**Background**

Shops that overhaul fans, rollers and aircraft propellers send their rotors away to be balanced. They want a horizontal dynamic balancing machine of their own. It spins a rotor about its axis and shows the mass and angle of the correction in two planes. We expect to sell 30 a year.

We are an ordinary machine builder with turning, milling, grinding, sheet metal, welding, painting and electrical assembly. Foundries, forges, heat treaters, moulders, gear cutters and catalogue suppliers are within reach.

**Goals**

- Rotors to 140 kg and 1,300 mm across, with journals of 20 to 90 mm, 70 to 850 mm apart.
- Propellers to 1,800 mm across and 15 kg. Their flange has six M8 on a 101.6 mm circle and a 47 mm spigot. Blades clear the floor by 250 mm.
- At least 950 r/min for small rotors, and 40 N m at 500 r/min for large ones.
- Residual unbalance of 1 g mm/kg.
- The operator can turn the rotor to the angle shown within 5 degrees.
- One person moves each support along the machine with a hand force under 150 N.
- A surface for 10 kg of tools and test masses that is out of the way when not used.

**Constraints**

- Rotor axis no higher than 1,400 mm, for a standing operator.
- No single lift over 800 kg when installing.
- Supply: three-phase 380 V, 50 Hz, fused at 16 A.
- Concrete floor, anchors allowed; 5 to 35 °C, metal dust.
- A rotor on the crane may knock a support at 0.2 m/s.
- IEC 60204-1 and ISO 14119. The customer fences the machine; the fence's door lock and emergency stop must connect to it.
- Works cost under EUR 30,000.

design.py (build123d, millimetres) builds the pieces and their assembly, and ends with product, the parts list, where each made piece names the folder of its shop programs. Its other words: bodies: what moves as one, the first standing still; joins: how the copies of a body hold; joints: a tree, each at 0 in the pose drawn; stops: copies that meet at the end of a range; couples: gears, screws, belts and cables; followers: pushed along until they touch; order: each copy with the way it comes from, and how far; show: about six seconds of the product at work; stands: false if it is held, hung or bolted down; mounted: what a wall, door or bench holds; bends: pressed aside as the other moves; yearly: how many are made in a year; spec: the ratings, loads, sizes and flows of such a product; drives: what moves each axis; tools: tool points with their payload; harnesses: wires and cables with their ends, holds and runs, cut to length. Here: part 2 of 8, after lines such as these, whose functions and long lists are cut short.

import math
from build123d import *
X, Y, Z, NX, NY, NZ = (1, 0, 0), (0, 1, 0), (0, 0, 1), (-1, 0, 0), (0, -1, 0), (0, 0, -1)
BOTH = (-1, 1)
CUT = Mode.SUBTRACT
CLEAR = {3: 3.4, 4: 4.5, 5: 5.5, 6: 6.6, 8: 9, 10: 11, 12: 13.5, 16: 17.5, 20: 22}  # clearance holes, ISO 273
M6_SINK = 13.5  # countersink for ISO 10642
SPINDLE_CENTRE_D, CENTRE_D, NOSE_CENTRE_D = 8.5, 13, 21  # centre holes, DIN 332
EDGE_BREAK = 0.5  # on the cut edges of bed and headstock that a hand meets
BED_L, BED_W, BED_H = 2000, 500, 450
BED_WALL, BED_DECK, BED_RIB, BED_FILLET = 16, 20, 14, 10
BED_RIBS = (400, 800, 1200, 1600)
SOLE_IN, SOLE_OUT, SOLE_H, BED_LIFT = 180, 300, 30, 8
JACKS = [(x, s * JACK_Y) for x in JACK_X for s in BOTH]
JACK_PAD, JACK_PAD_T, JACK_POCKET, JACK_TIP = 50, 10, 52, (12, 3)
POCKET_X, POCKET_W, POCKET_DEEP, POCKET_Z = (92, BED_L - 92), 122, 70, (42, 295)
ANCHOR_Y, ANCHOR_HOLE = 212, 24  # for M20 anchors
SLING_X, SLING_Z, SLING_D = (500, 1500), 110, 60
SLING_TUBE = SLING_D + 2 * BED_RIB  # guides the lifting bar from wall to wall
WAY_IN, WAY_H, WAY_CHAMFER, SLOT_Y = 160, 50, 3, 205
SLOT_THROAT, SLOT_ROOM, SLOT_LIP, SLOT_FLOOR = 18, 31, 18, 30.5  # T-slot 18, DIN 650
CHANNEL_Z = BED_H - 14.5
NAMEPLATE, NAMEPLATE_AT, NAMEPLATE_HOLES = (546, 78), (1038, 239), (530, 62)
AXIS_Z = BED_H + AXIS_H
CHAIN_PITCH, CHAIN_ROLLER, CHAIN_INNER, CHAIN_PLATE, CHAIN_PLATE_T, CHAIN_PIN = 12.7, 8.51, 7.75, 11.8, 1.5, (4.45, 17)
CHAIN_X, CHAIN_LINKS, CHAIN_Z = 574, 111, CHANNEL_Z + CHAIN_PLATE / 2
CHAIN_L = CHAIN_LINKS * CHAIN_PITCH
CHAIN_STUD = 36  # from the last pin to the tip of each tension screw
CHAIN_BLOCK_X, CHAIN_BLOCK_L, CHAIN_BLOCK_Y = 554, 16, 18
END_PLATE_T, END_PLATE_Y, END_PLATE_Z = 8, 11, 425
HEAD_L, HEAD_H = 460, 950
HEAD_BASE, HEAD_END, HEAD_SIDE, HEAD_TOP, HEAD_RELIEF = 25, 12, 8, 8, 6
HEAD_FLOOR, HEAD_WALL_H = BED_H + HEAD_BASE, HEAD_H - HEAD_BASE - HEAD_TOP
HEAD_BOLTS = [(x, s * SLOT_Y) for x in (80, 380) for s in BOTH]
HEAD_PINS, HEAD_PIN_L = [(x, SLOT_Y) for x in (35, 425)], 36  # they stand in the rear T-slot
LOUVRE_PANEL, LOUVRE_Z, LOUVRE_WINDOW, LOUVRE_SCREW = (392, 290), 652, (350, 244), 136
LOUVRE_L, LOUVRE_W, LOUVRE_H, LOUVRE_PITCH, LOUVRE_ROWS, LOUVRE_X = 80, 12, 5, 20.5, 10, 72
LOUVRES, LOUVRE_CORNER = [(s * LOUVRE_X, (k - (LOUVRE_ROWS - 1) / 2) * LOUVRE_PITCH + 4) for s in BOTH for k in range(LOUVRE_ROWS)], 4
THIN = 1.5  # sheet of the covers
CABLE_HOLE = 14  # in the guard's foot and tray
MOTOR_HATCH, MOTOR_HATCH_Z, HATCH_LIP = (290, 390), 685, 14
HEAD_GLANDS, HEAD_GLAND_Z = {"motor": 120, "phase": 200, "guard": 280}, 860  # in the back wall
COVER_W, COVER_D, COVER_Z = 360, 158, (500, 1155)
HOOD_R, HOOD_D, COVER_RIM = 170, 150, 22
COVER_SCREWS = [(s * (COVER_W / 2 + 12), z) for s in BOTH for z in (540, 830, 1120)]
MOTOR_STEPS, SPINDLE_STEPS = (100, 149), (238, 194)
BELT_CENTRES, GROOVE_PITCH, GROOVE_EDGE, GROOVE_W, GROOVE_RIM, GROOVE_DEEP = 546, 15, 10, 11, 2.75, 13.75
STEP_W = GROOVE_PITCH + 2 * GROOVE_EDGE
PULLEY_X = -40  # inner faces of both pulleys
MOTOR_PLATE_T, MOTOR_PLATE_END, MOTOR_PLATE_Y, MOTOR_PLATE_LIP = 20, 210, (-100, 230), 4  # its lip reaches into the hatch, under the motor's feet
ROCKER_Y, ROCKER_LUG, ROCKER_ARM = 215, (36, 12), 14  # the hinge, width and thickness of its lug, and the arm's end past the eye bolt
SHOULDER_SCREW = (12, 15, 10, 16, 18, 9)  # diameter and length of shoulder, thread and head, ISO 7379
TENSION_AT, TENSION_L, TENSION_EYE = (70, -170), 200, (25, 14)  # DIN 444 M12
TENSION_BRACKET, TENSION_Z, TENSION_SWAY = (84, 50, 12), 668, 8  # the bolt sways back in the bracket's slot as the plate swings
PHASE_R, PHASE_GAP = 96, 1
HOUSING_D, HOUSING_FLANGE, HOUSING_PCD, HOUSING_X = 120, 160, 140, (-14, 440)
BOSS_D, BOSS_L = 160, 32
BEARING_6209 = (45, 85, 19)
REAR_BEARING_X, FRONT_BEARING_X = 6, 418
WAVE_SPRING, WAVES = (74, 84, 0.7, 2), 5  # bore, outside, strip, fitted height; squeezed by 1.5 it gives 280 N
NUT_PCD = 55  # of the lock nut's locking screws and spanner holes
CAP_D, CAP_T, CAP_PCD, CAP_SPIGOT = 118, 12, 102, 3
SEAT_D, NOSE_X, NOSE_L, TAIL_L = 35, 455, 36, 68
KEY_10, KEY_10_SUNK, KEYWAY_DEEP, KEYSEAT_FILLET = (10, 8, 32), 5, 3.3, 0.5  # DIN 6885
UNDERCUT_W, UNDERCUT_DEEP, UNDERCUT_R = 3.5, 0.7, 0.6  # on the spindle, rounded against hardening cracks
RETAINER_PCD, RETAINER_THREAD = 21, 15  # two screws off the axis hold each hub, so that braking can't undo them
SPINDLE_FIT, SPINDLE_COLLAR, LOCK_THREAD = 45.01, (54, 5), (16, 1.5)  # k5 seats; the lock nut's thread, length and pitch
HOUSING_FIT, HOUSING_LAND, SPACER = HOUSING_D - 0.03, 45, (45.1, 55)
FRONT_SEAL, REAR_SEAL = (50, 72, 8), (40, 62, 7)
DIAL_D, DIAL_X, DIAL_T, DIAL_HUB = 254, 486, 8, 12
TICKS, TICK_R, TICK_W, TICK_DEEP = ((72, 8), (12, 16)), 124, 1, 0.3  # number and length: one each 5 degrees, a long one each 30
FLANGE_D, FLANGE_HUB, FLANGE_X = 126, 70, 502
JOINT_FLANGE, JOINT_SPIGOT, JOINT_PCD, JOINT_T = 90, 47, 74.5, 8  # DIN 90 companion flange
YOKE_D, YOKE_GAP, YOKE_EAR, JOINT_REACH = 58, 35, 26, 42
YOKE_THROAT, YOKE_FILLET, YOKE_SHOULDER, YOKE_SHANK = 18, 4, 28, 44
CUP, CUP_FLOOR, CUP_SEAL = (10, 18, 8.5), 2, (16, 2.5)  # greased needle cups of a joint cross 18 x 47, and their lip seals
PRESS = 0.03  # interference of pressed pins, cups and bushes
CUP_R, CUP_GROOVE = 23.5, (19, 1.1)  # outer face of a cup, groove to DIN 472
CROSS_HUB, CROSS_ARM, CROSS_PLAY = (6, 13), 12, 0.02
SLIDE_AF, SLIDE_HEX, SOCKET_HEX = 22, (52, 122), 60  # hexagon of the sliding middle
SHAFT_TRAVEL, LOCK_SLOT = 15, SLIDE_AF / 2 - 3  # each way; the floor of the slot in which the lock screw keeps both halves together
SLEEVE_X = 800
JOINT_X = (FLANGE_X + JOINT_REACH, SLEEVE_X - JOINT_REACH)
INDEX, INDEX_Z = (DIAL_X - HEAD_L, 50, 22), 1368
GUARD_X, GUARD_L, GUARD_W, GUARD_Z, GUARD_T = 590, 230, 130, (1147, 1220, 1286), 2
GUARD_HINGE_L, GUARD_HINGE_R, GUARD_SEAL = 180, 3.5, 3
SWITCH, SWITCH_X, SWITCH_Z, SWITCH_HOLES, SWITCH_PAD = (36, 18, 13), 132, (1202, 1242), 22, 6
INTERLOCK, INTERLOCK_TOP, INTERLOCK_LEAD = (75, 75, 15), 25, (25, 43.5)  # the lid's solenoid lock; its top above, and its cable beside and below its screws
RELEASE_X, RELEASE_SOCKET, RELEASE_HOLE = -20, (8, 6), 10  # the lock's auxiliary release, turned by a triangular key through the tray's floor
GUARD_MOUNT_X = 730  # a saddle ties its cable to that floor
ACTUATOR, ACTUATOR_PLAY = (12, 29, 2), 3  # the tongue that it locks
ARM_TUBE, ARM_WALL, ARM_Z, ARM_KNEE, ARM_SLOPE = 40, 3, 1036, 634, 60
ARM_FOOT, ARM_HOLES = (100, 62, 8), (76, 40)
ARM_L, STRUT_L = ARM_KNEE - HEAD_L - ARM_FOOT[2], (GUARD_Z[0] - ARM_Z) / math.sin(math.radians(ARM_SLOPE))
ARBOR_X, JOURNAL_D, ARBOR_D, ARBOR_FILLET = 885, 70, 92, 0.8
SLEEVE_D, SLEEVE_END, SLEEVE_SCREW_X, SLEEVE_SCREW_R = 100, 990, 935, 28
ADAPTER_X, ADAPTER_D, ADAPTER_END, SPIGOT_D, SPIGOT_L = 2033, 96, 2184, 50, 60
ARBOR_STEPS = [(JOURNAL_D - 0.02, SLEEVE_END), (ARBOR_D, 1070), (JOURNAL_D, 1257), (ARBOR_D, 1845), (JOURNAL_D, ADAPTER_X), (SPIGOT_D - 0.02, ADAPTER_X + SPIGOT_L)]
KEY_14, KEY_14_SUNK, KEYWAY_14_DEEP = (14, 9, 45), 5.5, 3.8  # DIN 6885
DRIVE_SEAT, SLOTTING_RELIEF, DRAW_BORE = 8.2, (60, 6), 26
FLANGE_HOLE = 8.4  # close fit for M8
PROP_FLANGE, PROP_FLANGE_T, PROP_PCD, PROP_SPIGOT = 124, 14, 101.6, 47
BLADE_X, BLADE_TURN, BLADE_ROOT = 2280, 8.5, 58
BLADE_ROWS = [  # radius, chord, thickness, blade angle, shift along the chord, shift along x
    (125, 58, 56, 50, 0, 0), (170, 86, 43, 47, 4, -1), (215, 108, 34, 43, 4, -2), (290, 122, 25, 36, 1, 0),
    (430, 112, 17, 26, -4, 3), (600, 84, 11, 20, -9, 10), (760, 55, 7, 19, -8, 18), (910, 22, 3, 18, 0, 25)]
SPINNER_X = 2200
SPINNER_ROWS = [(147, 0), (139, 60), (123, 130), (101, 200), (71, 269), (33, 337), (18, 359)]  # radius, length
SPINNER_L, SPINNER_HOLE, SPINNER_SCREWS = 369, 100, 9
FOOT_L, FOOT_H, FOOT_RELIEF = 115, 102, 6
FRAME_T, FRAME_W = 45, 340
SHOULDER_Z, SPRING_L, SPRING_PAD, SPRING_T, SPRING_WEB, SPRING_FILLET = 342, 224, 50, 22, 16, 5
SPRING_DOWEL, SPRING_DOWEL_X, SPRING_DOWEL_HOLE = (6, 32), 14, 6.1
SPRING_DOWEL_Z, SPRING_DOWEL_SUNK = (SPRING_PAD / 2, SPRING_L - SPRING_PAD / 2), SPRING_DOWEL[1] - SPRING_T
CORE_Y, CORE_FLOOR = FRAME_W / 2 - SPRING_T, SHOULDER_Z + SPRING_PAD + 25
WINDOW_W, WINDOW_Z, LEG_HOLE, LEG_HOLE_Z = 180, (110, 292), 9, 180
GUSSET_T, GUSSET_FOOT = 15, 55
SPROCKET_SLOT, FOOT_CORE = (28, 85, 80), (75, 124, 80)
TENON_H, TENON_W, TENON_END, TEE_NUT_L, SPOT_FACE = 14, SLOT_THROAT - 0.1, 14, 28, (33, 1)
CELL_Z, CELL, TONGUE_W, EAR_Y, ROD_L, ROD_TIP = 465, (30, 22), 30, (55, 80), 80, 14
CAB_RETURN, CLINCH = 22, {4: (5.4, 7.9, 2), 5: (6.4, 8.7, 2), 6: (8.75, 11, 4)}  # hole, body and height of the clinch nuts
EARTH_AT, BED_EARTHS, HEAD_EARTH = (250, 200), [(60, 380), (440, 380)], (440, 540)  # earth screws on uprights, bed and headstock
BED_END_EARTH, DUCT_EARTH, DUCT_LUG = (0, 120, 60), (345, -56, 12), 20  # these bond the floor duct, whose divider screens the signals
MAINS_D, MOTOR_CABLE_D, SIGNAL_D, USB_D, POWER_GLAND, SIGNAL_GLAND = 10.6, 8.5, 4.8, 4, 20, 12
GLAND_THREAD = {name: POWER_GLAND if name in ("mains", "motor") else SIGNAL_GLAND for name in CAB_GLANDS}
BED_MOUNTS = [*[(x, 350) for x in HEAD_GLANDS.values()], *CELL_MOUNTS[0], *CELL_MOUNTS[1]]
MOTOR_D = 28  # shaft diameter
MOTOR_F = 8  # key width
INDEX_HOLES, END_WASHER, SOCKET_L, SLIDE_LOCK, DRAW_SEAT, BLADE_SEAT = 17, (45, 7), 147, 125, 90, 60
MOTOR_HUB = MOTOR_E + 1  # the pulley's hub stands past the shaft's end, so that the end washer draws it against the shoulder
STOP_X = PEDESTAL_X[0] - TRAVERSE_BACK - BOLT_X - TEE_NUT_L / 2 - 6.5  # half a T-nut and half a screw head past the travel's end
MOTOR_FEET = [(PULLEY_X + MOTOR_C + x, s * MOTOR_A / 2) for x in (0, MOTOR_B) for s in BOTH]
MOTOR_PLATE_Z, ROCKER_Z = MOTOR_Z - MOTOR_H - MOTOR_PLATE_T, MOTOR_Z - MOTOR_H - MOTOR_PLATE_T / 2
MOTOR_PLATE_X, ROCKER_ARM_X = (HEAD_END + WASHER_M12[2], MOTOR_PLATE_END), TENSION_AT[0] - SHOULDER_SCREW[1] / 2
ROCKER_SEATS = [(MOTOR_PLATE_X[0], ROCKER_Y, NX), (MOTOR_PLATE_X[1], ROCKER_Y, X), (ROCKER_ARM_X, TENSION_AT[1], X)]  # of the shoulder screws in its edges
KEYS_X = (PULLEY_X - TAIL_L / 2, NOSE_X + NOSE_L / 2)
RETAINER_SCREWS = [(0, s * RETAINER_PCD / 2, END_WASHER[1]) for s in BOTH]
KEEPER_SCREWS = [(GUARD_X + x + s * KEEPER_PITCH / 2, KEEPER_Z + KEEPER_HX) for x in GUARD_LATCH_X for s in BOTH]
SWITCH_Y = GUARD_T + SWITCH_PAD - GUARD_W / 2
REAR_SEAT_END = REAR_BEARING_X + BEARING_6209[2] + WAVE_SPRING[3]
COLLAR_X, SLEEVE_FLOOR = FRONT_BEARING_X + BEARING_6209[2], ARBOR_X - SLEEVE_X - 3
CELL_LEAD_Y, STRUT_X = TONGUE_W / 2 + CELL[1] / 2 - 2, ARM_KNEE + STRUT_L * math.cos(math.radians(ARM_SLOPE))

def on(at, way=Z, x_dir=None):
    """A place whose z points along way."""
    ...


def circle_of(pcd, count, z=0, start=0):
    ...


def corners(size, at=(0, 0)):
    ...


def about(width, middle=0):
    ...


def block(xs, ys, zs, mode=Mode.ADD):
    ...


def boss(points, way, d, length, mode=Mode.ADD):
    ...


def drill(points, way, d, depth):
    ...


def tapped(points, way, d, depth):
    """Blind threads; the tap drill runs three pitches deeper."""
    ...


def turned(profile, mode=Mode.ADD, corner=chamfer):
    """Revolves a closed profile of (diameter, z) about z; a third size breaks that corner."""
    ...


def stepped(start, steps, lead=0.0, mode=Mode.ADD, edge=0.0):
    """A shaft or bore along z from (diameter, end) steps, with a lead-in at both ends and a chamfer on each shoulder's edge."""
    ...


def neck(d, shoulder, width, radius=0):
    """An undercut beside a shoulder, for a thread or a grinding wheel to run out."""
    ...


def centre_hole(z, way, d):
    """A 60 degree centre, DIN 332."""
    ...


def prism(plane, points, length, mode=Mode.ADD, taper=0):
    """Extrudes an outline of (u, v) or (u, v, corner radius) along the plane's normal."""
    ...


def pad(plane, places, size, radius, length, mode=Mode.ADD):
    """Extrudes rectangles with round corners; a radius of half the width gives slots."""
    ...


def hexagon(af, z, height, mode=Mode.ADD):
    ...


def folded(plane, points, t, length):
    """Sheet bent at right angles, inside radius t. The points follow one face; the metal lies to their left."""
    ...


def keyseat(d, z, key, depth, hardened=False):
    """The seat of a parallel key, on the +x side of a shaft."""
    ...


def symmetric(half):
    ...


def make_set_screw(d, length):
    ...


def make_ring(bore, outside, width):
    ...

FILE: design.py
def make_hinge_leaf(length, radius, wide, knuckles):
    """One leaf of a five-knuckle hinge along z; it lies along +x with its back on y = -radius."""
    step = length / 5
    with BuildPart() as leaf:
        block((radius + 0.5, wide), (-radius, 1.5 - radius), about(length))
        for k in knuckles:
            boss([(0, 0, (k - 0.5) * step + 0.1)], Z, 2 * radius, step - 0.2)
            block((0, radius + 1), (-radius, 1.5 - radius), about(step - 0.2, k * step))
        if 0 in knuckles:
            boss([(0, 0, -2 * step)], Z, radius, 4 * step)  # the pin
        else:
            drill([(0, 0, -length / 2)], Z, radius + 0.1, length)
    return leaf.part


# ---------------------------------------------------------------- bed

def bed_casting(stock=0):
    """A ribbed box, open below, with stock on its ways, channel and soles."""
    side, room, under = BED_W / 2, BED_W / 2 - BED_WALL, CHANNEL_Z - BED_DECK
    hollow = symmetric([(room, -BED_H), (room, BED_H - WAY_H, BED_FILLET), (WAY_IN + 5, BED_H - WAY_H, BED_FILLET), (WAY_IN - 15, under, BED_FILLET)])
    walls = [BED_WALL, *(x + s * BED_RIB / 2 for x in BED_RIBS for s in BOTH), BED_L - BED_WALL]
    with BuildPart() as casting:
        block((0, BED_L), about(BED_W), (BED_LIFT, BED_H + stock))
        block((0, BED_L), about(2 * (WAY_IN - stock)), (CHANNEL_Z + stock, BED_H + stock), CUT)
        for start, end in zip(walls[::2], walls[1::2]):
            with BuildPart(mode=CUT) as bay:  # between the cross ribs
                prism(Plane.YZ.offset(start), hollow, end - start)
                fillet(bay.edges().filter_by(Axis.X, reverse=True), BED_RIB / 2)
        pad(Plane.YZ.offset(BED_RIBS[0] - BED_RIB), [(0, 210)], (240, 200), 60, BED_RIBS[-1] - BED_RIBS[0] + 2 * BED_RIB, CUT)
        for s in BOTH:
            sole = [(SOLE_IN, -stock), (SOLE_OUT, -stock), (SOLE_OUT, SOLE_H, 3), (side, SOLE_H, 6), (side, SOLE_H + 10), (room, SOLE_H + 10), (room, SOLE_H, 6), (SOLE_IN, SOLE_H, 3)]
            prism(Plane.YZ, [(s * y, *rest) for y, *rest in sole], BED_L)
            wall = Plane(on((0, s * side, 0), (0, -s, 0), Z))
            pad(wall, [((BED_LIFT + POCKET_Z[1] + BED_WALL) / 2, -s * x) for x in POCKET_X], (POCKET_Z[1] + BED_WALL - BED_LIFT, 2 * (POCKET_X[0] - 2)), BED_WALL, POCKET_DEEP + BED_WALL)
            pad(wall, [(sum(POCKET_Z) / 2, -s * x) for x in POCKET_X], (POCKET_Z[1] - POCKET_Z[0], POCKET_W), 6, POCKET_DEEP, CUT)
        for d, mode in ((SLING_TUBE, Mode.ADD), (SLING_D, CUT)):
            boss([(x, -side, SLING_Z) for x in SLING_X], Y, d, BED_W, mode)
    return casting.part


def way_edge(half):
    """The broken edge of an opening in the ways."""
    return [(half + EDGE_BREAK + 1, BED_H + 1), (half, BED_H - EDGE_BREAK)]


def chain_channel():
    return symmetric([*way_edge(WAY_IN), (WAY_IN, CHANNEL_Z)])


def tee_slot(y):
    lip, floor = BED_H - SLOT_LIP, BED_H - SLOT_FLOOR
    return [(y + u, z) for u, z in symmetric([*way_edge(SLOT_THROAT / 2), (SLOT_THROAT / 2, lip), (SLOT_ROOM / 2, lip), (SLOT_ROOM / 2, floor)])]


def make_bed():
    with BuildPart() as bed:
        add(bed_casting())
        prism(Plane.YZ, chain_channel(), BED_L, CUT)
        for s in BOTH:
            prism(Plane.YZ, tee_slot(s * SLOT_Y), BED_L, CUT)
        chamfer([e for e in bed.edges().filter_by(Axis.X).group_by(Axis.Z)[-1] if abs(e.center().Y) > BED_W / 2 - 1], WAY_CHAMFER)
        drill([(x, s * ANCHOR_Y, POCKET_Z[0]) for x in POCKET_X for s in BOTH], NZ, ANCHOR_HOLE, POCKET_Z[0])
        drill([(x, y, SOLE_H) for x, y in JACKS], NZ, 16, SOLE_H)
        drill([(x, y, 0) for x, y in JACKS], Z, JACK_POCKET, JACK_PAD_T)
        tapped([(x, -BED_W / 2, z) for x, z in corners(NAMEPLATE_HOLES, NAMEPLATE_AT)], Y, 3, 9)
        drill([(CHAIN_BLOCK_X, s * CHAIN_BLOCK_Y, CHANNEL_Z) for s in BOTH], NZ, 6, BED_DECK)
        tapped([(BED_L, s * END_PLATE_Y, END_PLATE_Z) for s in BOTH], NX, 6, 15)
        tapped([(x, BED_W / 2, z) for x, z in BED_MOUNTS], NY, 4, 8)
        drill([(x, BED_W / 2, z) for x, z in BED_EARTHS], NY, 6, BED_WALL)
        drill([BED_END_EARTH], X, 6, BED_WALL)
        drill([(STOP_X, s * SLOT_Y, BED_H - SLOT_FLOOR) for s in BOTH], NZ, 8, WAY_H - SLOT_FLOOR)
    return bed.part


def make_plate(size, t, holes=(), radius=2):
    """A flat blank with (diameter, places) holes."""
    with BuildPart() as plate:
        if radius:
            pad(Plane.XY, [(0, 0)], size, radius, t)
        else:
            block(about(size[0]), about(size[1]), (0, t))
        for d, places in holes:
            drill([(u, v, 0) for u, v in places], Z, d, t)
    return plate.part


def make_frame(size, width, t, holes=(), radius=2):
    """A flat blank with a window that leaves a rim of one width."""
    with BuildPart() as frame:
        add(make_plate(size, t, holes, radius))
        pad(Plane.XY, [(0, 0)], [side - 2 * width for side in size], 2, t, CUT)
    return frame.part


def jack_tip(z, mode=Mode.ADD):
    """The screw turns in its pad, which is closed round this flared tip"""
    d, length = JACK_TIP
    turned([(0, z), (d - 2, z), (d, z - length), (0, z - length)], mode)


def make_jacking_screw():
    with BuildPart() as screw:
        add(make_set_screw(16, SOLE_H - JACK_PAD_T))
        jack_tip(JACK_PAD_T - SOLE_H)
    return screw.part


def make_levelling_pad():
    with BuildPart() as foot:
        turned([(0, 0), (JACK_PAD, 0), (JACK_PAD, JACK_PAD_T, 4), (0, JACK_PAD_T)])
        jack_tip(JACK_PAD_T, CUT)
    return foot.part


def make_nameplate():
    return make_plate(NAMEPLATE, THIN, [(CLEAR[3], corners(NAMEPLATE_HOLES))], 4)


def make_chain():
    pins = [k * CHAIN_PITCH for k in range(CHAIN_LINKS + 1)]
    with BuildPart() as chain:
        boss([(x, -CHAIN_PIN[1] / 2, 0) for x in pins], Y, *CHAIN_PIN)
        boss([(x, -CHAIN_INNER / 2, 0) for x in pins[1:-1]], Y, CHAIN_ROLLER, CHAIN_INNER)
        for k in range(2):  # inner and outer links
            inside, links = CHAIN_INNER / 2 + k * CHAIN_PLATE_T, [(x + CHAIN_PITCH / 2, 0) for x in pins[k:-1:2]]
            for y in (inside, -inside - CHAIN_PLATE_T):
                pad(Plane.XZ.offset(y), links, (CHAIN_PITCH + CHAIN_PLATE - k, CHAIN_PLATE - k), CHAIN_PLATE, CHAIN_PLATE_T)
        for x, way in ((0, NX), (CHAIN_L, X)):  # M6 tension screws on the end pins
            block((x - 3 * way[0], x + 8 * way[0]), about(CHAIN_INNER), about(10))
            boss([(x, 0, 0)], way, 6, CHAIN_STUD)
    return chain.part


def make_chain_block():
    with BuildPart() as anchor:
        block(about(CHAIN_BLOCK_L), about(2 * CHAIN_BLOCK_Y + 18), (0, 14))
        drill([(-CHAIN_BLOCK_L / 2, 0, CHAIN_PLATE / 2)], X, CLEAR[6], CHAIN_BLOCK_L)
        with Locations(*[(0, s * CHAIN_BLOCK_Y, 14) for s in BOTH]):
            CounterBoreHole(CLEAR[6] / 2, 5.5, 6)
    return anchor.part


def make_chain_end_plate():
    with BuildPart() as plate:  # its top stops the right pedestal
        pad(Plane.XY, [(0, -1.5)], (40, 46), 3, END_PLATE_T)
        drill([(0, 0, 0), *[(s * END_PLATE_Y, END_PLATE_Z - CHAIN_Z, 0) for s in BOTH]], Z, CLEAR[6], END_PLATE_T)
    return plate.part


# ---------------------------------------------------------------- headstock

def make_head_base():
    with BuildPart() as base:
        block((0, HEAD_L), about(BED_W), (0, HEAD_BASE))
        chamfer(base.edges().filter_by(Axis.X).group_by(Axis.Z)[0], EDGE_BREAK)
        block((0, HEAD_L), about(2 * WAY_IN), (0, HEAD_RELIEF), CUT)
        drill([(x, y, 0) for x, y in HEAD_BOLTS], Z, CLEAR[16], HEAD_BASE)
        drill([(x, y, 0) for x, y in HEAD_PINS], Z, SLOT_THROAT, HEAD_BASE)
    return base.part


def make_head_pin():
    with BuildPart() as pin:
        stepped(HEAD_BASE - HEAD_PIN_L, [(SLOT_THROAT - 0.02, 0), (SLOT_THROAT + PRESS, HEAD_BASE), (SLOT_THROAT + 4, HEAD_BASE + 3)], 1)
    return pin.part


def head_wall(width, t, window=True):
    """A wall standing on y = 0, its outer face at z = t."""
    block(about(width), (0, HEAD_WALL_H), (0, t))
    if window:
        pad(Plane.XY, [(0, LOUVRE_Z - HEAD_FLOOR)], LOUVRE_WINDOW, 15, t, CUT)
        drill([(0, LOUVRE_Z - HEAD_FLOOR + s * LOUVRE_SCREW, 0) for s in BOTH], Z, 5, t)


def make_head_front():
    with BuildPart() as wall:
        head_wall(HEAD_L, HEAD_SIDE)
        upright = wall.faces().sort_by(Axis.Z)[-1].outer_wire().edges().filter_by(Axis.Y)
        chamfer(upright, EDGE_BREAK)
    return wall.part


def make_head_back():
    with BuildPart() as wall:
        add(make_head_front())
        for name, x in HEAD_GLANDS.items():
            drill([(HEAD_L / 2 - x, HEAD_GLAND_Z - HEAD_FLOOR, 0)], Z, GLAND_THREAD[name], HEAD_SIDE)
        drill([(HEAD_L / 2 - HEAD_EARTH[0], HEAD_EARTH[1] - HEAD_FLOOR, 0)], Z, 6, HEAD_SIDE)
    return wall.part


def make_head_nose_wall():
    with BuildPart() as wall:
        head_wall(BED_W - 2 * HEAD_SIDE, HEAD_END)
        drill([(0, AXIS_Z - HEAD_FLOOR, 0)], Z, HOUSING_D + 4, HEAD_END)
        drill([(u, v, 0) for u, v in corners(ARM_HOLES, (0, ARM_Z - HEAD_FLOOR))], Z, 8, HEAD_END)
        drill([(0, ARM_Z - HEAD_FLOOR, 0)], Z, SIGNAL_GLAND, HEAD_END)  # for the guard cable's gland
        drill([(s * INDEX_HOLES, INDEX_Z - HEAD_FLOOR, 0) for s in BOTH], Z, 4, HEAD_END)
    return wall.part


def make_head_belt_wall():
    with BuildPart() as wall:
        head_wall(BED_W - 2 * HEAD_SIDE, HEAD_END, window=False)
        pad(Plane.XY, [(0, MOTOR_HATCH_Z - HEAD_FLOOR)], MOTOR_HATCH, 10, HEAD_END, CUT)
        with Locations((0, AXIS_Z - HEAD_FLOOR)):
            drill([(0, 0, 0)], Z, HOUSING_D, HEAD_END)
            drill(circle_of(HOUSING_PCD, 6), Z, 8, HEAD_END)
            drill([(0, -PHASE_R, 0)], Z, 12, HEAD_END)  # M12 x 1, for the phase sensor
        drill([(y, z - HEAD_FLOOR, 0) for y, z in COVER_SCREWS], Z, 6, HEAD_END)
        drill([(-ROCKER_Y, ROCKER_Z - HEAD_FLOOR, 0)], Z, SHOULDER_SCREW[0], HEAD_END)
    return wall.part


def make_head_top():
    with BuildPart() as top:
        block(about(HEAD_L), about(BED_W), (0, HEAD_TOP))
        chamfer(top.edges().group_by(Axis.Z)[-1], EDGE_BREAK)
    return top.part


def make_head_boss():
    return make_ring(HOUSING_D, BOSS_D, BOSS_L)  # welded in with stock, then bored in line with the belt wall


def make_louvre_panel():
    half, rise = LOUVRE_W / 2, LOUVRE_H
    with BuildPart() as hood:
        prism(Plane.YZ.offset(-LOUVRE_L / 2), [(-half, -THIN), (half, -THIN), (half, 0), (-half, rise)], LOUVRE_L)
        prism(Plane.XZ.offset(-half), symmetric([(LOUVRE_L / 2, -THIN), (LOUVRE_L / 2, 0), (LOUVRE_L / 2 - rise, rise)]), LOUVRE_W, Mode.INTERSECT)
    with BuildPart() as panel:
        pad(Plane.XY, [(0, 0)], LOUVRE_PANEL, LOUVRE_CORNER, THIN)
        with Locations(*LOUVRES):
            with Locations((0, 0, THIN)):
                add(hood.part)
            add(hood.part, mode=CUT)
        drill([(0, s * LOUVRE_SCREW, 0) for s in BOTH], Z, CLEAR[5], THIN)
    return panel.part


def make_belt_cover():
    edge = COVER_W / 2
    with BuildPart() as cover:
        folded(Plane.XY, [(-THIN, edge + COVER_RIM), (-THIN, edge), (-COVER_D, edge), (-COVER_D, -edge), (-THIN, -edge), (-THIN, -edge - COVER_RIM)], THIN, COVER_Z[1] - COVER_Z[0])
        drill([(0, y, z - COVER_Z[0]) for y, z in COVER_SCREWS], NX, 7, THIN)
    return cover.part


def cover_end(below=0, mode=Mode.ADD):
    edge, deep = COVER_W / 2 - THIN, THIN - COVER_D
    prism(Plane.XY.offset(-below), [(0, edge), (deep, edge, THIN), (deep, -edge, THIN), (0, -edge)], THIN + below, mode)


def make_cover_floor():
    with BuildPart() as floor:  # its lip shuts the foot of the motor hatch
        folded(Plane.XZ.offset(-COVER_W / 2), [(0, -HATCH_LIP), (0, THIN), (-COVER_D, THIN)], THIN, COVER_W)
        cover_end(HATCH_LIP, Mode.INTERSECT)
    return floor.part


def make_cover_ledge():
    with BuildPart() as ledge:
        cover_end()
        block((0, 15 - HOOD_D), about(2 * HOOD_R - 30), (0, THIN), CUT)
    return ledge.part


def hood_outline(radius, length, mode=Mode.ADD):
    foot = COVER_Z[1] - AXIS_Z
    with BuildSketch() as outline:
        with BuildLine():
            Polyline((-radius, 0), (-radius, foot), (radius, foot), (radius, 0))
            ThreePointArc((radius, 0), (0, radius), (-radius, 0))
        make_face()
    extrude(outline.sketch, length, dir=Z, mode=mode)


def make_hood_band():
    with BuildPart() as band:
        hood_outline(HOOD_R, HOOD_D)
        hood_outline(HOOD_R - THIN, HOOD_D, CUT)
    return band.part


def make_hood_end():
    with BuildPart() as end:
        hood_outline(HOOD_R - THIN, THIN)
    return end.part


def make_motor_plate():
    (near, far), (front, back), tip = MOTOR_PLATE_X, MOTOR_PLATE_Y, TENSION_AT[1] - ROCKER_ARM
    with BuildPart() as plate:
        prism(Plane.XY, [(near, tip, 4), (ROCKER_ARM_X, tip, 4), (ROCKER_ARM_X, front, 20), (far, front, 8), (far, back, 4), (near, back, 4),
                         (near, -front, 4), (MOTOR_PLATE_LIP, -front, 4), (MOTOR_PLATE_LIP, front, 4), (near, front, 4)], MOTOR_PLATE_T)
        drill([(x, y, 0) for x, y in MOTOR_FEET], Z, CLEAR[10], MOTOR_PLATE_T)  # IEC 100L feet
        for x, y, way in ROCKER_SEATS:
            tapped([(x, y, MOTOR_PLATE_T / 2)], (-way[0], 0, 0), SHOULDER_SCREW[2], SHOULDER_SCREW[3] + 3)
    return plate.part


def make_rocker_lug():
    (wide, t), foot = ROCKER_LUG, HEAD_FLOOR - ROCKER_Z
    with BuildPart() as lug:  # welded in on a bar through its hole and the belt wall's
        prism(Plane.XY, symmetric([(wide / 2, foot), (wide / 2, wide / 2, 10)]), t)
        drill([(0, 0, 0)], Z, SHOULDER_SCREW[0], t)
    return lug.part


def make_tension_bracket():
    (long, wide, t), bolt = TENSION_BRACKET, TENSION_AT[0] - HEAD_END
    with BuildPart() as bracket:
        prism(Plane.XY, [(0, -wide / 2), (long, -wide / 2, 6), (long, wide / 2, 6), (0, wide / 2)], t)
        pad(Plane.XY, [(bolt, TENSION_SWAY - wide / 2)], (CLEAR[12], wide + CLEAR[12]), CLEAR[12], t, CUT)
    return bracket.part


def make_shoulder_screw():
    d, length, tip, thread_l, head, high = SHOULDER_SCREW
    with BuildPart() as screw:  # ISO 7379
        stepped(-thread_l, [(tip, 0), (d - 0.04, length), (head, length + high)], 0.6)
        hexagon(d / 2, length + high / 2, high, CUT)
    return screw.part


def make_tension_bolt():
    eye, wide = TENSION_EYE
    with BuildPart() as bolt:  # DIN 444
        boss([(-wide / 2, 0, 0)], X, eye, wide)
        boss([(0, 0, 0)], Z, 12, TENSION_L)
        drill([(-wide / 2, 0, 0)], X, SHOULDER_SCREW[0], wide)
    return bolt.part


def step_pulley(steps, bore, key_w):
    """Two steps of two SPA grooves each, ISO 4183, keyed to DIN 6885."""
    rim = []
    for k, pitch_d in enumerate(steps):
        slope = math.tan(math.radians(17 if pitch_d <= 118 else 19))
        top, root = pitch_d + 2 * GROOVE_RIM, pitch_d + 2 * (GROOVE_RIM - GROOVE_DEEP)
        mouth, floor = GROOVE_W / 2 + GROOVE_RIM * slope, GROOVE_W / 2 - (GROOVE_DEEP - GROOVE_RIM) * slope
        rim.append((top, k * STEP_W))
        for z in (k * STEP_W + GROOVE_EDGE, (k + 1) * STEP_W - GROOVE_EDGE):
            rim += [(top, z - mouth), (root, z - floor), (root, z + floor), (top, z + mouth)]
        rim.append((top, (k + 1) * STEP_W))
    turned([(bore, 0, 0.5), (*rim[0], 0.5), *rim[1:-1], (*rim[-1], 0.5), (bore, 2 * STEP_W)])
    block((0, bore / 2 + KEYWAY_DEEP), about(key_w), (0, 2 * STEP_W), CUT)


def make_motor_pulley():
    with BuildPart() as pulley:
        step_pulley(MOTOR_STEPS, MOTOR_D, MOTOR_F)
        drill([(0, 0, MOTOR_HUB)], Z, END_WASHER[0] + 2, 2 * STEP_W)
    return pulley.part


def pulley_recess():
    """The cast hollow between hub and rim."""
    turned([(68, 2 * STEP_W + 10), (80, 22, 6), (140, 22, 6), (152, 2 * STEP_W + 10)], CUT, fillet)


def make_spindle_pulley():
    with BuildPart() as pulley:
        step_pulley(SPINDLE_STEPS, SEAT_D, KEY_10[0])
        pulley_recess()
        tapped([(-PHASE_R, 0, 0)], Z, 8, 16)  # for the screw that the phase sensor sees
    return pulley.part


def make_belt():
    small, large = MOTOR_STEPS[0] / 2, SPINDLE_STEPS[0] / 2
    lean = math.asin((small - large) / BELT_CENTRES)
    sin, cos, slope = math.sin(lean), math.cos(lean), math.tan(math.radians(19))
    first, second = (small * sin, small * cos), (BELT_CENTRES + large * sin, large * cos)
    with BuildPart() as belt:
        with BuildLine() as path:
            Line(first, second)
            ThreePointArc(second, (BELT_CENTRES + large, 0), (second[0], -second[1]))
            Line((second[0], -second[1]), (first[0], -first[1]))
            ThreePointArc((first[0], -first[1]), (-small, 0), first)
        with BuildSketch(Plane(origin=(*first, 0), x_dir=(sin, cos, 0), z_dir=(cos, -sin, 0))):
            with BuildLine():
                Polyline([(h, s * (GROOVE_W / 2 + h * slope)) for h, s in ((GROOVE_RIM, -1), (GROOVE_RIM, 1), (GROOVE_RIM - 10, 1), (GROOVE_RIM - 10, -1))], close=True)
            make_face()
        sweep(path=path.wire())
    return belt.part


def make_end_washer():
    with BuildPart() as washer:
        turned([(CLEAR[10], 0), (END_WASHER[0], 0), (*END_WASHER, 1), (22.4, END_WASHER[1]), (CLEAR[10], END_WASHER[1] - 5.7)])
    return washer.part


def make_hub_retainer():
    with BuildPart() as retainer:
        turned([(0, 0), (END_WASHER[0], 0), (*END_WASHER, 1), (0, END_WASHER[1])])
        with Locations(*RETAINER_SCREWS):
            CounterSinkHole(CLEAR[6] / 2, M6_SINK / 2, counter_sink_angle=90)
    return retainer.part


def make_phase_sensor():
    with BuildPart() as sensor:
        stepped(-60, [(12, -50), (10.6, -42), (12, 0)])
    return sensor.part


def make_spindle_housing():
    (start, end), seat, waist = HOUSING_X, BEARING_6209[1], HOUSING_D - 12
    with BuildPart() as housing:
        turned([(seat, start, 1), (HOUSING_FLANGE, start, 1), (HOUSING_FLANGE, 0), (HOUSING_FIT, 0), (HOUSING_FIT, HOUSING_LAND), (waist, HOUSING_LAND + 15),
                (waist, end - HOUSING_LAND - 15), (HOUSING_FIT, end - HOUSING_LAND), (HOUSING_FIT, end - 3), (HOUSING_FIT - 2, end),
                (seat, end, 1), (seat, FRONT_BEARING_X), (seat - 9, FRONT_BEARING_X), (seat - 9, REAR_SEAT_END), (seat, REAR_SEAT_END)])
        drill(circle_of(HOUSING_PCD, 6), NZ, CLEAR[8], -start)
        tapped(circle_of(CAP_PCD, 4, start, 45), Z, 6, 14)
        tapped(circle_of(CAP_PCD, 4, end, 45), NZ, 6, 14)
    return housing.part


def bearing_cap(seal):
    bore, outside, width = seal
    spigot = BEARING_6209[1] - 0.05
    turned([(76, -CAP_SPIGOT), (spigot, -CAP_SPIGOT, 0.5), (spigot, 0), (CAP_D, 0), (CAP_D, CAP_T, 0.5), (outside, CAP_T, 0.8), (outside, CAP_T - width),
            (bore + 6, CAP_T - width), (bore + 6, 0), (76, 0)])
    with Locations(*circle_of(CAP_PCD, 4, CAP_T, 45)):
        CounterBoreHole(CLEAR[6] / 2, 5.5, CAP_T / 2)


def make_front_cap():
    with BuildPart() as cap:
        bearing_cap(FRONT_SEAL)
    return cap.part


def make_rear_cap():
    with BuildPart() as cap:
        bearing_cap(REAR_SEAL)
    return cap.part


def make_spindle():
    seat, _, width = BEARING_6209
    tail, nose, fit = PULLEY_X - TAIL_L, NOSE_X + NOSE_L, SEAT_D - 0.02
    with BuildPart() as spindle:
        stepped(tail, [(fit, PULLEY_X), (REAR_SEAL[0], REAR_BEARING_X - LOCK_THREAD[0]), (seat, REAR_BEARING_X), (SPINDLE_FIT, REAR_BEARING_X + width + 10),
                       (seat - 1, FRONT_BEARING_X - 10), (SPINDLE_FIT, COLLAR_X), (SPINDLE_COLLAR[0], COLLAR_X + SPINDLE_COLLAR[1]), (FRONT_SEAL[0], NOSE_X), (fit, nose)], 1, edge=0.8)
        for shoulder in (REAR_BEARING_X - LOCK_THREAD[0], COLLAR_X + SPINDLE_COLLAR[1], NOSE_X):
            fillet(spindle.edges().filter_by(GeomType.CIRCLE).filter_by_position(Axis.Z, *about(0.1, shoulder)).sort_by(SortBy.RADIUS)[0], UNDERCUT_R)
        neck(seat - 2.3, REAR_BEARING_X + 1, -4, UNDERCUT_R)
        for d, shoulder in ((seat, COLLAR_X), (SEAT_D, PULLEY_X)):
            neck(d - 2 * UNDERCUT_DEEP, shoulder, -UNDERCUT_W, UNDERCUT_R)
        for z in KEYS_X:
            keyseat(SEAT_D, z, KEY_10, KEY_10_SUNK, hardened=True)
        for z, way in ((tail, Z), (nose, NZ)):
            tapped(circle_of(RETAINER_PCD, 2, z, 90), way, 6, RETAINER_THREAD)
            centre_hole(z, way, SPINDLE_CENTRE_D)
    return spindle.part


def make_bearing_spacer():
    return make_ring(*SPACER, FRONT_BEARING_X - REAR_BEARING_X - BEARING_6209[2])


def make_wave_spring():
    bore, outside, strip, high = WAVE_SPRING
    with BuildPart() as spring:  # preloads the floating bearing; its waves are drawn as steps
        turned([(bore, -0.1), (outside, -0.1), (outside, high + 0.1), (bore, high + 0.1)])
        for k in range(2 * WAVES):
            gap = [(0, 0), *[circle_of(1.5 * outside, 1, start=(2 * k + s) * 90 / WAVES - s)[0][:2] for s in BOTH]]
            prism(Plane.XY.offset(strip - 0.1 if k % 2 else 0.1 - strip), gap, high, CUT)
    return spring.part


def make_spindle_nut():
    with BuildPart() as nut:  # M45 x 1.5; it lies in the housing's bore, and is turned and locked from its face
        turned([(45, 0), (57, 0), (65, 3), (65, 14), (45, 14)])
        drill(circle_of(NUT_PCD, 4, 14), NZ, 4, 6)  # for a pin socket
        with BuildSketch(Plane.XY.offset(14)):  # sockets of the axial locking screws
            with PolarLocations(NUT_PCD / 2, 4, 45):
                RegularPolygon(1.5, 6, major_radius=False)
        extrude(amount=-3, mode=CUT)
    return nut.part


def make_drive_flange():
    back, face, floor = DIAL_X - NOSE_X, FLANGE_X - NOSE_X, NOSE_L + 1
    with BuildPart() as flange:
        turned([(SEAT_D, 0, 1), (FLANGE_HUB - 0.12, 0, 1), (FLANGE_HUB - 0.12, back), (FLANGE_D, back), (FLANGE_D, face, 5), (JOINT_SPIGOT, face, 0.5),
                (JOINT_SPIGOT, floor), (SEAT_D, floor)])
        block((0, SEAT_D / 2 + KEYWAY_DEEP), about(KEY_10[0]), (0, floor), CUT)
        tapped(circle_of(JOINT_PCD, 4, face, 45), NZ, 8, 10)
    return flange.part


def make_dial():
    back = -DIAL_T - DIAL_HUB
    with BuildPart() as dial:
        turned([(FLANGE_HUB, 0, 1), (DIAL_D, 0, 1), (DIAL_D, -DIAL_T, 0.5), (FLANGE_HUB + 22, -DIAL_T), (FLANGE_HUB + 22, back, 0.5), (FLANGE_HUB, back)])
        drill([(0, 0, back + DIAL_HUB / 2)], X, 6, FLANGE_HUB)
        for count, length in TICKS:
            with BuildSketch() as ticks:
                with PolarLocations(TICK_R - length / 2, count):
                    SlotOverall(length, TICK_W)
            extrude(ticks.sketch, -TICK_DEEP, mode=CUT)
    return dial.part


def make_dial_index():
    deep, wide, high = INDEX
    tip = AXIS_Z + DIAL_D / 2 + 1 - INDEX_Z
    with BuildPart() as index:  # its pointer, which reaches down to the dial's rim
        prism(Plane.XY, symmetric([(1.5, tip), (2.5, -high / 2, 6), (wide / 2, -high / 2, 2), (wide / 2, high / 2, 2)]), deep)
        block(about(TICK_W), (tip, high / 2), (deep - TICK_DEEP, deep), CUT)
        with Locations(*[(s * INDEX_HOLES, 0, deep) for s in BOTH]):
            CounterBoreHole(CLEAR[4] / 2, 4, 4)
    return index.part


# ---------------------------------------------------------------- joint shaft and its guard

def ear_outline(start):
    ear = YOKE_EAR / 2
    return symmetric([(JOINT_FLANGE, start), (JOINT_FLANGE, -YOKE_SHOULDER), (YOKE_D / 2, -YOKE_SHOULDER, 11), (ear, -16, 11), (ear, ear, ear - 0.5)])


def yoke(start, steps):
    """A fork about the joint's centre, ears along x, on a shank that runs back along -z."""
    stepped(start, [*steps, (YOKE_D, YOKE_EAR / 2)], 0.5, edge=0.5)
    prism(Plane.YZ.offset(-JOINT_FLANGE), ear_outline(start), 2 * JOINT_FLANGE, Mode.INTERSECT)
    prism(Plane.XZ.offset(-YOKE_D), symmetric([(YOKE_GAP / 2, -YOKE_THROAT, YOKE_FILLET), (YOKE_GAP / 2, YOKE_EAR / 2)]), 2 * YOKE_D, CUT)
    drill([(-YOKE_D, 0, 0)], X, CUP[1], 2 * YOKE_D)
    for way in (X, NX):
        drill([(way[0] * CUP_R, 0, 0)], way, *CUP_GROOVE)


def make_flange_yoke():
    with BuildPart() as part:
        yoke(-JOINT_REACH - 2.5, [(JOINT_SPIGOT - 0.02, -JOINT_REACH), (JOINT_FLANGE, JOINT_T - JOINT_REACH)])
        drill(circle_of(JOINT_PCD, 4, -JOINT_REACH, 45), Z, FLANGE_HOLE, JOINT_T)
    return part.part


def make_socket_yoke():
    with BuildPart() as part:
        yoke(-SOCKET_L, [(YOKE_SHANK, -45)])
        hexagon(SLIDE_AF, -SOCKET_L, SOCKET_HEX, CUT)
        drill([(0, 0, SOCKET_HEX - SOCKET_L)], Z, SLIDE_AF + 4, SOCKET_L)  # clears the broach
        drill([(0, 0, -SLIDE_LOCK)], Y, 8, YOKE_D)
    return part.part


def make_slide_yoke():
    with BuildPart() as part:
        root, tip = SLIDE_HEX
        stepped(-tip, [(SLIDE_AF + 3, -root + 2)], 2)
        hexagon(SLIDE_AF - 0.1, -tip, tip - root, Mode.INTERSECT)
        pad(Plane.ZX.offset(LOCK_SLOT), [(JOINT_X[0] + SLIDE_LOCK - JOINT_X[1], 0)], (2 * SHAFT_TRAVEL + 8, 8.2), 8, SLIDE_AF, CUT)
        with BuildPart():
            yoke(-root, [(YOKE_SHANK, -34)])
    return part.part

def make_joint_cross():
    with BuildPart() as pair:
        tip, shoulder = CUP_R - CUP_FLOOR - CROSS_PLAY, CUP_R - CUP[2] - CUP_SEAL[1] - CROSS_PLAY
        half = [(CUP[0] - 0.01, tip, 1.5), (CUP[0] - 0.01, shoulder, 0.5), (CROSS_ARM, shoulder)]
        turned([(0, tip), *half, *[(d, -z, *rest) for d, z, *rest in half[::-1]], (0, -tip)])
    with BuildPart() as cross:  # one case-hardened forging
        Cylinder(CROSS_HUB[0] / 2, CROSS_HUB[1])
        with Locations(Rot(90, 0, 0), Rot(0, 90, 0)):
            add(pair.part)
    return cross.part


def make_needle_cup():
    (bore, outside, length), (seal, lip) = CUP, CUP_SEAL
    with BuildPart() as cup:  # with its seal
        turned([(0, 0), (outside + PRESS, 0), (outside + PRESS, -length, 0.3), (seal, -length), (seal, -length - lip), (bore, -length - lip, 0.6),
                (bore, -CUP_FLOOR), (0, -CUP_FLOOR)])
    return cup.part


def make_guard_tray():
    high = GUARD_Z[1] - GUARD_Z[0]
    with BuildPart() as guard:
        folded(Plane.YZ, [(-GUARD_W / 2, high), (-GUARD_W / 2, 0), (GUARD_W / 2, 0), (GUARD_W / 2, high)], GUARD_T, GUARD_L)
        for x, y, d in ((STRUT_X - GUARD_X, 0, CABLE_HOLE), (GUARD_MOUNT_X - GUARD_X, 0, CLINCH[4][0]), (SWITCH_X + RELEASE_X, SWITCH_Y + INTERLOCK[2] / 2, RELEASE_HOLE)):
            drill([(x, y, 0)], Z, d, GUARD_T)
    return guard.part


def make_guard_lid():
    high = GUARD_Z[2] - GUARD_Z[1]
    with BuildPart() as lid:
        folded(Plane.YZ, [(GUARD_W / 2, 0), (GUARD_W / 2, high), (-GUARD_W / 2, high), (-GUARD_W / 2, GUARD_SEAL - 0.4)], GUARD_T, GUARD_L)
        drill([(x - GUARD_X, -GUARD_W / 2, z - GUARD_Z[1]) for x, z in KEEPER_SCREWS], Y, CLEAR[4], GUARD_T)  # their play sets the latches
    return lid.part


def switch_holes(top):
    with Locations(*[(s * SWITCH_HOLES / 2, 0, top) for s in BOTH]):
        CounterBoreHole(CLEAR[4] / 2, 4, top - SWITCH[2] + 2.5)


def make_guard_switch():
    (wide, high, deep), (tongue, reach, t) = INTERLOCK, (size + ACTUATOR_PLAY for size in ACTUATOR)
    with BuildPart() as switch:  # its y runs down
        pad(Plane.XY, [(0, high / 2 - INTERLOCK_TOP)], (wide, high), 3, deep)
        block(about(tongue), (-INTERLOCK_TOP, reach + SWITCH_Z[0] - SWITCH_Z[1]), about(t, SWITCH[2] / 2), CUT)
        switch_holes(deep)
        release = (RELEASE_X, high - INTERLOCK_TOP - RELEASE_SOCKET[1], deep / 2)
        drill([release], Y, *RELEASE_SOCKET)
        with BuildSketch(Plane(on(release, Y))):
            RegularPolygon(RELEASE_SOCKET[0] / 3, 3)
        extrude(amount=RELEASE_SOCKET[1] - 1)
    return switch.part


def make_guard_tongue():
    wide, reach, t = ACTUATOR
    with BuildPart() as tongue:  # its y runs down
        pad(Plane.XY, [(0, 0)], SWITCH[:2], 2, SWITCH[2])
        block(about(wide), (0, reach), about(t, SWITCH[2] / 2))
        block(about(wide / 2), about(5, reach - 6), (0, SWITCH[2]), CUT)  # the lock's bolt drops in here
        switch_holes(SWITCH[2])
    return tongue.part


def make_switch_pad():
    return make_plate(SWITCH[:2], SWITCH_PAD, [(4, [(s * SWITCH_HOLES / 2, 0) for s in BOTH])])


def make_guard_seal():
    with BuildPart() as seal:
        prism(Plane.YZ, [(0, 0), (GUARD_T, 0), (GUARD_T, -8), (GUARD_T + GUARD_SEAL, -8), (GUARD_T + GUARD_SEAL, GUARD_SEAL), (0, GUARD_SEAL)], GUARD_L)
    return seal.part


def mitred_tube(length, start, end):
    """Square tube along x; each end leans by its angle about y."""
    pad(Plane.YZ.offset(-ARM_TUBE), [(0, 0)], (ARM_TUBE,) * 2, ARM_WALL + 1, length + 2 * ARM_TUBE)
    pad(Plane.YZ.offset(-ARM_TUBE), [(0, 0)], (ARM_TUBE - 2 * ARM_WALL,) * 2, 1, length + 2 * ARM_TUBE, CUT)
    a, b = (ARM_TUBE * math.tan(math.radians(angle)) for angle in (start, end))
    prism(Plane.XZ.offset(-ARM_TUBE), [(-a, -ARM_TUBE), (length - b, -ARM_TUBE), (length + b, ARM_TUBE), (a, ARM_TUBE)], 2 * ARM_TUBE, Mode.INTERSECT)


def make_guard_arm():
    with BuildPart() as arm:
        mitred_tube(ARM_L, 0, -ARM_SLOPE / 2)
    return arm.part


def make_guard_strut():
    with BuildPart() as strut:
        mitred_tube(STRUT_L, ARM_SLOPE / 2, ARM_SLOPE - 90)
    return strut.part


def make_guard_foot():
    return make_plate(ARM_FOOT[:2], ARM_FOOT[2], [(CLEAR[8], corners(ARM_HOLES)), (CABLE_HOLE, [(0, 0)])], 4)


# ---------------------------------------------------------------- arbor and propeller

def make_drive_sleeve():
    length = SLEEVE_END - SLEEVE_X
    with BuildPart() as sleeve:
        turned([(JOINT_SPIGOT, 0, 0.5), (SLEEVE_D, 0, 1), (SLEEVE_D, length - 14), (ARBOR_D, length), (JOURNAL_D + 2, length), (JOURNAL_D, length - 2),
                (JOURNAL_D, SLEEVE_FLOOR), (JOINT_SPIGOT, SLEEVE_FLOOR)])
        tapped(circle_of(JOINT_PCD, 4, 0, 45), Z, 8, 14)
        drill([(-SLEEVE_D, 0, SLEEVE_SCREW_X - SLEEVE_X)], X, 8, 2 * SLEEVE_D)
    return sleeve.part


def make_arbor():
    nose = ADAPTER_X + SPIGOT_L - ARBOR_X
    with BuildPart() as arbor:
        stepped(0, [(d, x - ARBOR_X) for d, x in ARBOR_STEPS], 2, edge=1)
        for _, x in ARBOR_STEPS[:-1]:
            fillet(arbor.edges().filter_by_position(Axis.Z, x - ARBOR_X - 0.1, x - ARBOR_X + 0.1).sort_by(SortBy.RADIUS)[0], ARBOR_FILLET)
        for way in (X, NX):  # seats of the sleeve's driving screws
            drill([(way[0] * SLEEVE_SCREW_R, 0, SLEEVE_SCREW_X - ARBOR_X)], way, DRIVE_SEAT, JOURNAL_D)
        keyseat(SPIGOT_D, nose - SPIGOT_L / 2, KEY_14, KEY_14_SUNK)
        tapped([(0, 0, nose)], NZ, 16, 32)
        centre_hole(0, Z, CENTRE_D)
        centre_hole(nose, NZ, NOSE_CENTRE_D)
    return arbor.part


def make_hub_adapter():
    face, floor, (relief, wide) = ADAPTER_END - ADAPTER_X, SPIGOT_L + 2, SLOTTING_RELIEF
    back, spigot = face - PROP_FLANGE_T, PROP_SPIGOT - 0.02
    with BuildPart() as adapter:
        turned([(SPIGOT_D, 0, 1), (ADAPTER_D, 0, 1.5), (ADAPTER_D, 72), (56, 86), (56, back, 2), (PROP_FLANGE, back, 0.5), (PROP_FLANGE, face, 0.5), (spigot, face),
                (spigot, face + 8, 1), (DRAW_BORE, face + 8), (DRAW_BORE, DRAW_SEAT), (CLEAR[16], DRAW_SEAT), (CLEAR[16], floor),
                (relief, floor), (relief, floor - wide), (SPIGOT_D, floor - wide)])
        block((0, SPIGOT_D / 2 + KEYWAY_14_DEEP), about(KEY_14[0]), (0, floor - wide), CUT)
        drill(circle_of(PROP_PCD, 6, face), NZ, FLANGE_HOLE, PROP_FLANGE_T)
    return adapter.part


def make_propeller_hub():
    middle, plate = BLADE_X - ADAPTER_END, SPINNER_X - ADAPTER_END
    with BuildPart() as hub:
        stepped(0, [(PROP_FLANGE, plate + 4), (80, middle - 48), (140, middle + 48)])
        drill([(0, 0, 0)], Z, PROP_SPIGOT, middle)
        drill(circle_of(PROP_PCD, 6, 0, BLADE_TURN), Z, 8, plate)
        for way in circle_of(2, 3):
            with Locations(on((0, 0, middle), way, Z)):
                boss([(0, 0, 40)], Z, BLADE_ROOT + 24, 80)
                drill([(0, 0, BLADE_SEAT)], Z, BLADE_ROOT, 80)
    return hub.part


def make_propeller_blade():
    with BuildPart() as blade:
        for rows in (BLADE_ROWS[:4], BLADE_ROWS[3:]):  # shank, then aerofoil
            for radius, chord, thick, angle, lead, ahead in rows:
                with BuildSketch(Plane.XY.offset(radius)):
                    with Locations(Pos(ahead, 0) * Rot(0, 0, 90 + angle) * Pos(lead, 0)):
                        Ellipse(chord / 2, thick / 2)
            loft()
        boss([(0, 0, BLADE_SEAT)], Z, BLADE_ROOT, 62)
        boss([(0, 0, BLADE_SEAT + 60)], Z, BLADE_ROOT + 10, 10)
    return blade.part


def make_spinner():
    skin, (rim, _), (nose, neck) = 2.5, SPINNER_ROWS[0], SPINNER_ROWS[-1]
    inside = [(rim - skin - 0.5, 4), *((r - skin, z) for r, z in SPINNER_ROWS[1:])]
    with BuildPart() as spinner:  # dome and back plate
        with BuildSketch(Plane.XZ):
            with BuildLine():
                Spline(SPINNER_ROWS)
                TangentArc((0, SPINNER_L), (nose, neck), tangent=(1, 0))
                Polyline((0, SPINNER_L), (0, neck), inside[-1])
                Spline(inside)
                Polyline(inside[0], (PROP_FLANGE / 2, 4), (PROP_FLANGE / 2, 0), (rim, 0))
            make_face()
        revolve(axis=Axis.Z)
        for way in circle_of(2, 3, start=60):
            with Locations(on((0, 0, BLADE_X - SPINNER_X), way, Z)):
                drill([(0, 0, 0)], Z, SPINNER_HOLE, 2 * rim)
        for way in circle_of(2, SPINNER_SCREWS, start=10):  # screw heads round the rim
            with Locations(on((0, 0, 12), way, Z)):
                boss([(0, 0, rim - 8)], Z, 9, 8)
    return spinner.part


# ---------------------------------------------------------------- pedestals

def stand_casting(stock=0):
    """Foot, window frame with two gussets, and the core that carries springs and rods; with stock where it is machined."""
    core_top, (inner, outer) = SHOULDER_Z + SPRING_PAD, EAR_Y
    core = [(CORE_Y + stock, SHOULDER_Z), (CORE_Y + stock, core_top), (outer + 20, core_top, 10), (outer, CELL_Z - 25), (outer, CELL_Z + 25, 5),
            (inner, CELL_Z + 25, 5), (inner, CORE_FLOOR, 10)]  # ears for the preload rod and the cell's abutment
    with BuildPart() as casting:
        block((0, FOOT_L), about(BED_W), (-stock, FOOT_H))
        block((0, FRAME_T), about(FRAME_W), (FOOT_H, SHOULDER_Z + stock))
        fillet(casting.edges().filter_by(Axis.Z), 3)
        prism(Plane.YZ, symmetric([(WAY_IN, -TENON_H), (WAY_IN, FOOT_RELIEF, 3)]), FOOT_L, CUT)
        prism(Plane.YZ.offset(1 - stock), symmetric(core), FRAME_T - 2 + 2 * stock)
        pad(Plane.YZ, [(0, sum(WINDOW_Z) / 2)], (WINDOW_W, WINDOW_Z[1] - WINDOW_Z[0]), 6, FRAME_T, CUT)
        for s, start in ((-1, WINDOW_W / 2), (1, -WINDOW_W / 2 - GUSSET_T)):
            prism(Plane.XZ.offset(start), [(FRAME_T, FOOT_H), (FRAME_T + GUSSET_FOOT, FOOT_H), (FRAME_T + 4, SHOULDER_Z - 2), (FRAME_T, SHOULDER_Z - 2)], GUSSET_T)
            block((TENON_END, FOOT_L - TENON_END), about(TENON_W + 2 * stock, s * SLOT_Y), (-TENON_H - stock, 0))  # a tenon that runs in the T-slot
            with BuildPart(mode=CUT) as hollow:
                block(about(FOOT_CORE[0], FOOT_L / 2), (s * (WAY_IN - 5), s * (WAY_IN - 5 - FOOT_CORE[1])), (-TENON_H, FOOT_CORE[2]))
                fillet(hollow.edges(), 10)
    return casting.part


def sprocket_slot():
    wide, long, _ = SPROCKET_SLOT
    return [(-wide, -wide / 2), (long, -wide / 2, 11), (long, wide / 2, 11), (-wide, wide / 2)]


def spring_dowel_holes(s, z, pointed=False):
    d, depth, xs = SPRING_DOWEL[0], SPRING_DOWEL_SUNK + 1, about(2 * SPRING_DOWEL_X, FRAME_T / 2)
    drill([(x, s * CORE_Y, SHOULDER_Z + z) for x in xs], (0, -s, 0), d, depth)
    if pointed:  # a twist drill leaves its point
        with Locations(*[on((x, s * (CORE_Y - depth), SHOULDER_Z + z), (0, -s, 0)) for x in xs]):
            Cone(d / 2, 0, 0.3 * d, align=(Align.CENTER, Align.CENTER, Align.MIN), mode=CUT)
